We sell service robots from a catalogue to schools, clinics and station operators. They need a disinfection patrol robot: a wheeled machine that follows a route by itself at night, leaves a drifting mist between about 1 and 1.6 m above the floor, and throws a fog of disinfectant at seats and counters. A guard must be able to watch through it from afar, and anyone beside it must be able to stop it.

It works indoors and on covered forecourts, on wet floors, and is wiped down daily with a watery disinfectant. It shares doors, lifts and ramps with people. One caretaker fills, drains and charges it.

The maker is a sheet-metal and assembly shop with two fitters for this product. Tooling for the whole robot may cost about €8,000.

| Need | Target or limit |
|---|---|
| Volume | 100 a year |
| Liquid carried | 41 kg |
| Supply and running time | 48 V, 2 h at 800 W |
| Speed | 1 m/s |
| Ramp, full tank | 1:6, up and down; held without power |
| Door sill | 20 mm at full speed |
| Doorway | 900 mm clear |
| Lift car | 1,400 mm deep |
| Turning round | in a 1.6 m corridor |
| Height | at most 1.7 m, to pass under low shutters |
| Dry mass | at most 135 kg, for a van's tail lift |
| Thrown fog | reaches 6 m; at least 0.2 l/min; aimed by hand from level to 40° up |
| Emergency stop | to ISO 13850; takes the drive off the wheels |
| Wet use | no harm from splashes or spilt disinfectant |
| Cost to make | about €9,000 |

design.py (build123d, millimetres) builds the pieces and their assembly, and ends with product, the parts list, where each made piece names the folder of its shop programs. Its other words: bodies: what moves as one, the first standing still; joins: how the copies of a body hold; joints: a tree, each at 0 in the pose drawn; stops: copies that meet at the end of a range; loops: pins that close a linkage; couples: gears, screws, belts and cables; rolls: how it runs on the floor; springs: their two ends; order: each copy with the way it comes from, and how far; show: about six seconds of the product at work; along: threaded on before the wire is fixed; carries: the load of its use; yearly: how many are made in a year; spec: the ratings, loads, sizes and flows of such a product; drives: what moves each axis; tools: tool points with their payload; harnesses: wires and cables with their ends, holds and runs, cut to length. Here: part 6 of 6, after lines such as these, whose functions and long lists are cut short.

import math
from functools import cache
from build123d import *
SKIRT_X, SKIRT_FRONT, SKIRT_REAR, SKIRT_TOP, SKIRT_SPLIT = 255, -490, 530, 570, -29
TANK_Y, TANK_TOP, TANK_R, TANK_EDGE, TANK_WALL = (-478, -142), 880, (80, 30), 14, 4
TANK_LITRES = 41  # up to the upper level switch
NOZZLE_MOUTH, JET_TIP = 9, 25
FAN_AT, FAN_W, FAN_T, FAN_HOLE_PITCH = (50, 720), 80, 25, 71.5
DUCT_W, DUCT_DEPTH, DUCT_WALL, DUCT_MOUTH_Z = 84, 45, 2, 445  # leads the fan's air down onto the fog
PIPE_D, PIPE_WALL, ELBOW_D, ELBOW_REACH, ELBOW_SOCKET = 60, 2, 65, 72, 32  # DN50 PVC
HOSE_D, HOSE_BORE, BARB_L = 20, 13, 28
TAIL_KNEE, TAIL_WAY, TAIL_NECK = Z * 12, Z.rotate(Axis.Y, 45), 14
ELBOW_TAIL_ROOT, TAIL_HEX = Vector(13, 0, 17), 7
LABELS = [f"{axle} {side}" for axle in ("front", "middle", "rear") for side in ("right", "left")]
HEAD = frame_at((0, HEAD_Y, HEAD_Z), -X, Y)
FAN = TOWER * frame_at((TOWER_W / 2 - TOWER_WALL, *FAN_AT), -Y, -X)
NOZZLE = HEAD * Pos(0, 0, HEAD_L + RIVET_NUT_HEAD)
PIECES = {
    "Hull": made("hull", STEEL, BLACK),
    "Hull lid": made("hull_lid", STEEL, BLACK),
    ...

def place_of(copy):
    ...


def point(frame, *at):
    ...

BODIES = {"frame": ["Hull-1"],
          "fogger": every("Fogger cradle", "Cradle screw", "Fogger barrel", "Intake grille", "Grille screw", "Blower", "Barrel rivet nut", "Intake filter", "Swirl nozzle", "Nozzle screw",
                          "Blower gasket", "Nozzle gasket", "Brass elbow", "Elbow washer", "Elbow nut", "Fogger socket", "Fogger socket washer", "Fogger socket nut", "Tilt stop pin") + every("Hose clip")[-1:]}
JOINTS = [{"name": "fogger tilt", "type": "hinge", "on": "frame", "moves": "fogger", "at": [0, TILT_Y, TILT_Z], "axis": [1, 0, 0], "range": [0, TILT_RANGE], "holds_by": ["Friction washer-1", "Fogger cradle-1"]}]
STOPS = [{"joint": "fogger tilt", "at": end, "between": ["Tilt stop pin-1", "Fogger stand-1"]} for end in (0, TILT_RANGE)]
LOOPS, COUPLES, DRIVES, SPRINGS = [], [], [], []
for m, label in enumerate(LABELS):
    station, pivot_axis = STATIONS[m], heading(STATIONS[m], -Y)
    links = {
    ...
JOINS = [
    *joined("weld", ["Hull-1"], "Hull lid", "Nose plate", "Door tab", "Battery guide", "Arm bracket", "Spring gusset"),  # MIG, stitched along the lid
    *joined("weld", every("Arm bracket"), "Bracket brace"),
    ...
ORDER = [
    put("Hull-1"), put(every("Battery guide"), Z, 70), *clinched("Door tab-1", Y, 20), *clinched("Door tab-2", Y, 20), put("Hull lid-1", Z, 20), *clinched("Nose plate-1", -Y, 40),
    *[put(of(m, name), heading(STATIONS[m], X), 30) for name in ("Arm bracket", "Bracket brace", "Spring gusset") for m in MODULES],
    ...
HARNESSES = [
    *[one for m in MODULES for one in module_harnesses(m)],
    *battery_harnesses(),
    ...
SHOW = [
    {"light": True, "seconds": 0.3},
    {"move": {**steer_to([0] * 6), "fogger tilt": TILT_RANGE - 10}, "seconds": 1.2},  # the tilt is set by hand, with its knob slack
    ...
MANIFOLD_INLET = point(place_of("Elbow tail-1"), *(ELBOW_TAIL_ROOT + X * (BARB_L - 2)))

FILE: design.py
FLOWS = [  # the liquid is a watery disinfectant, and hoses join these passages
    {"of": "water", "bar": 0.1, "in": MANIFOLD_INLET, "out": point(place_of("Hose tail-1"), *(TAIL_KNEE + TAIL_WAY * (TAIL_NECK + BARB_L - 2))), "bore": 6},
    {"of": "water", "bar": 0.1, "in": MANIFOLD_INLET, "out": point(place_of("Suction tail-1"), 0, 0, TAIL_HEX + BARB_L - 2), "bore": 6},
    {"of": "water", "bar": 1, "in": point(NOZZLE, 0, 0, -16), "out": point(NOZZLE, 0, 0, JET_TIP - 2), "bore": 2},
    {"of": "air", "bar": 0.15, "in": point(HEAD, 0, 0, 44), "out": point(NOZZLE, 0, 0, 33), "bore": 5},
    {"of": "air", "bar": 0.001, "in": point(FAN, 0, 0, FAN_T + DUCT_DEPTH / 2), "out": point(place_of("Pipe elbow-1"), 0, ELBOW_REACH - 5, 0), "bore": 40},
]

product = {
    "name": "Six-wheeled disinfection patrol robot",
    "yearly": 100,
    "pieces": PIECES,
    "bodies": BODIES,
    "joins": JOINS,
    "joints": JOINTS,
    "loops": LOOPS,
    "couples": COUPLES,
    "stops": STOPS,
    "springs": SPRINGS,
    "drives": DRIVES,
    "rolls": {"along": [0, -1, 0], "wheels": [[f"{label} wheel", f"Tyre-{m + 1}"] for m, label in enumerate(LABELS)]},
    "tools": [{"on": "Tank-1", "at": [0, sum(TANK_Y) / 2, SKIRT_TOP + TANK_WALL], "payload_kg": TANK_LITRES}],
    "carries": [{"on": ["Tank-1"], "newtons": 10 * TANK_LITRES}],
    "harnesses": HARNESSES,
    "order": ORDER,
    "show": SHOW,
    "spec": {"grams": 102000, "volts": 48, "watts": 800, "run_hours": 2, "use": "vehicle, wet", "flows": FLOWS},
}
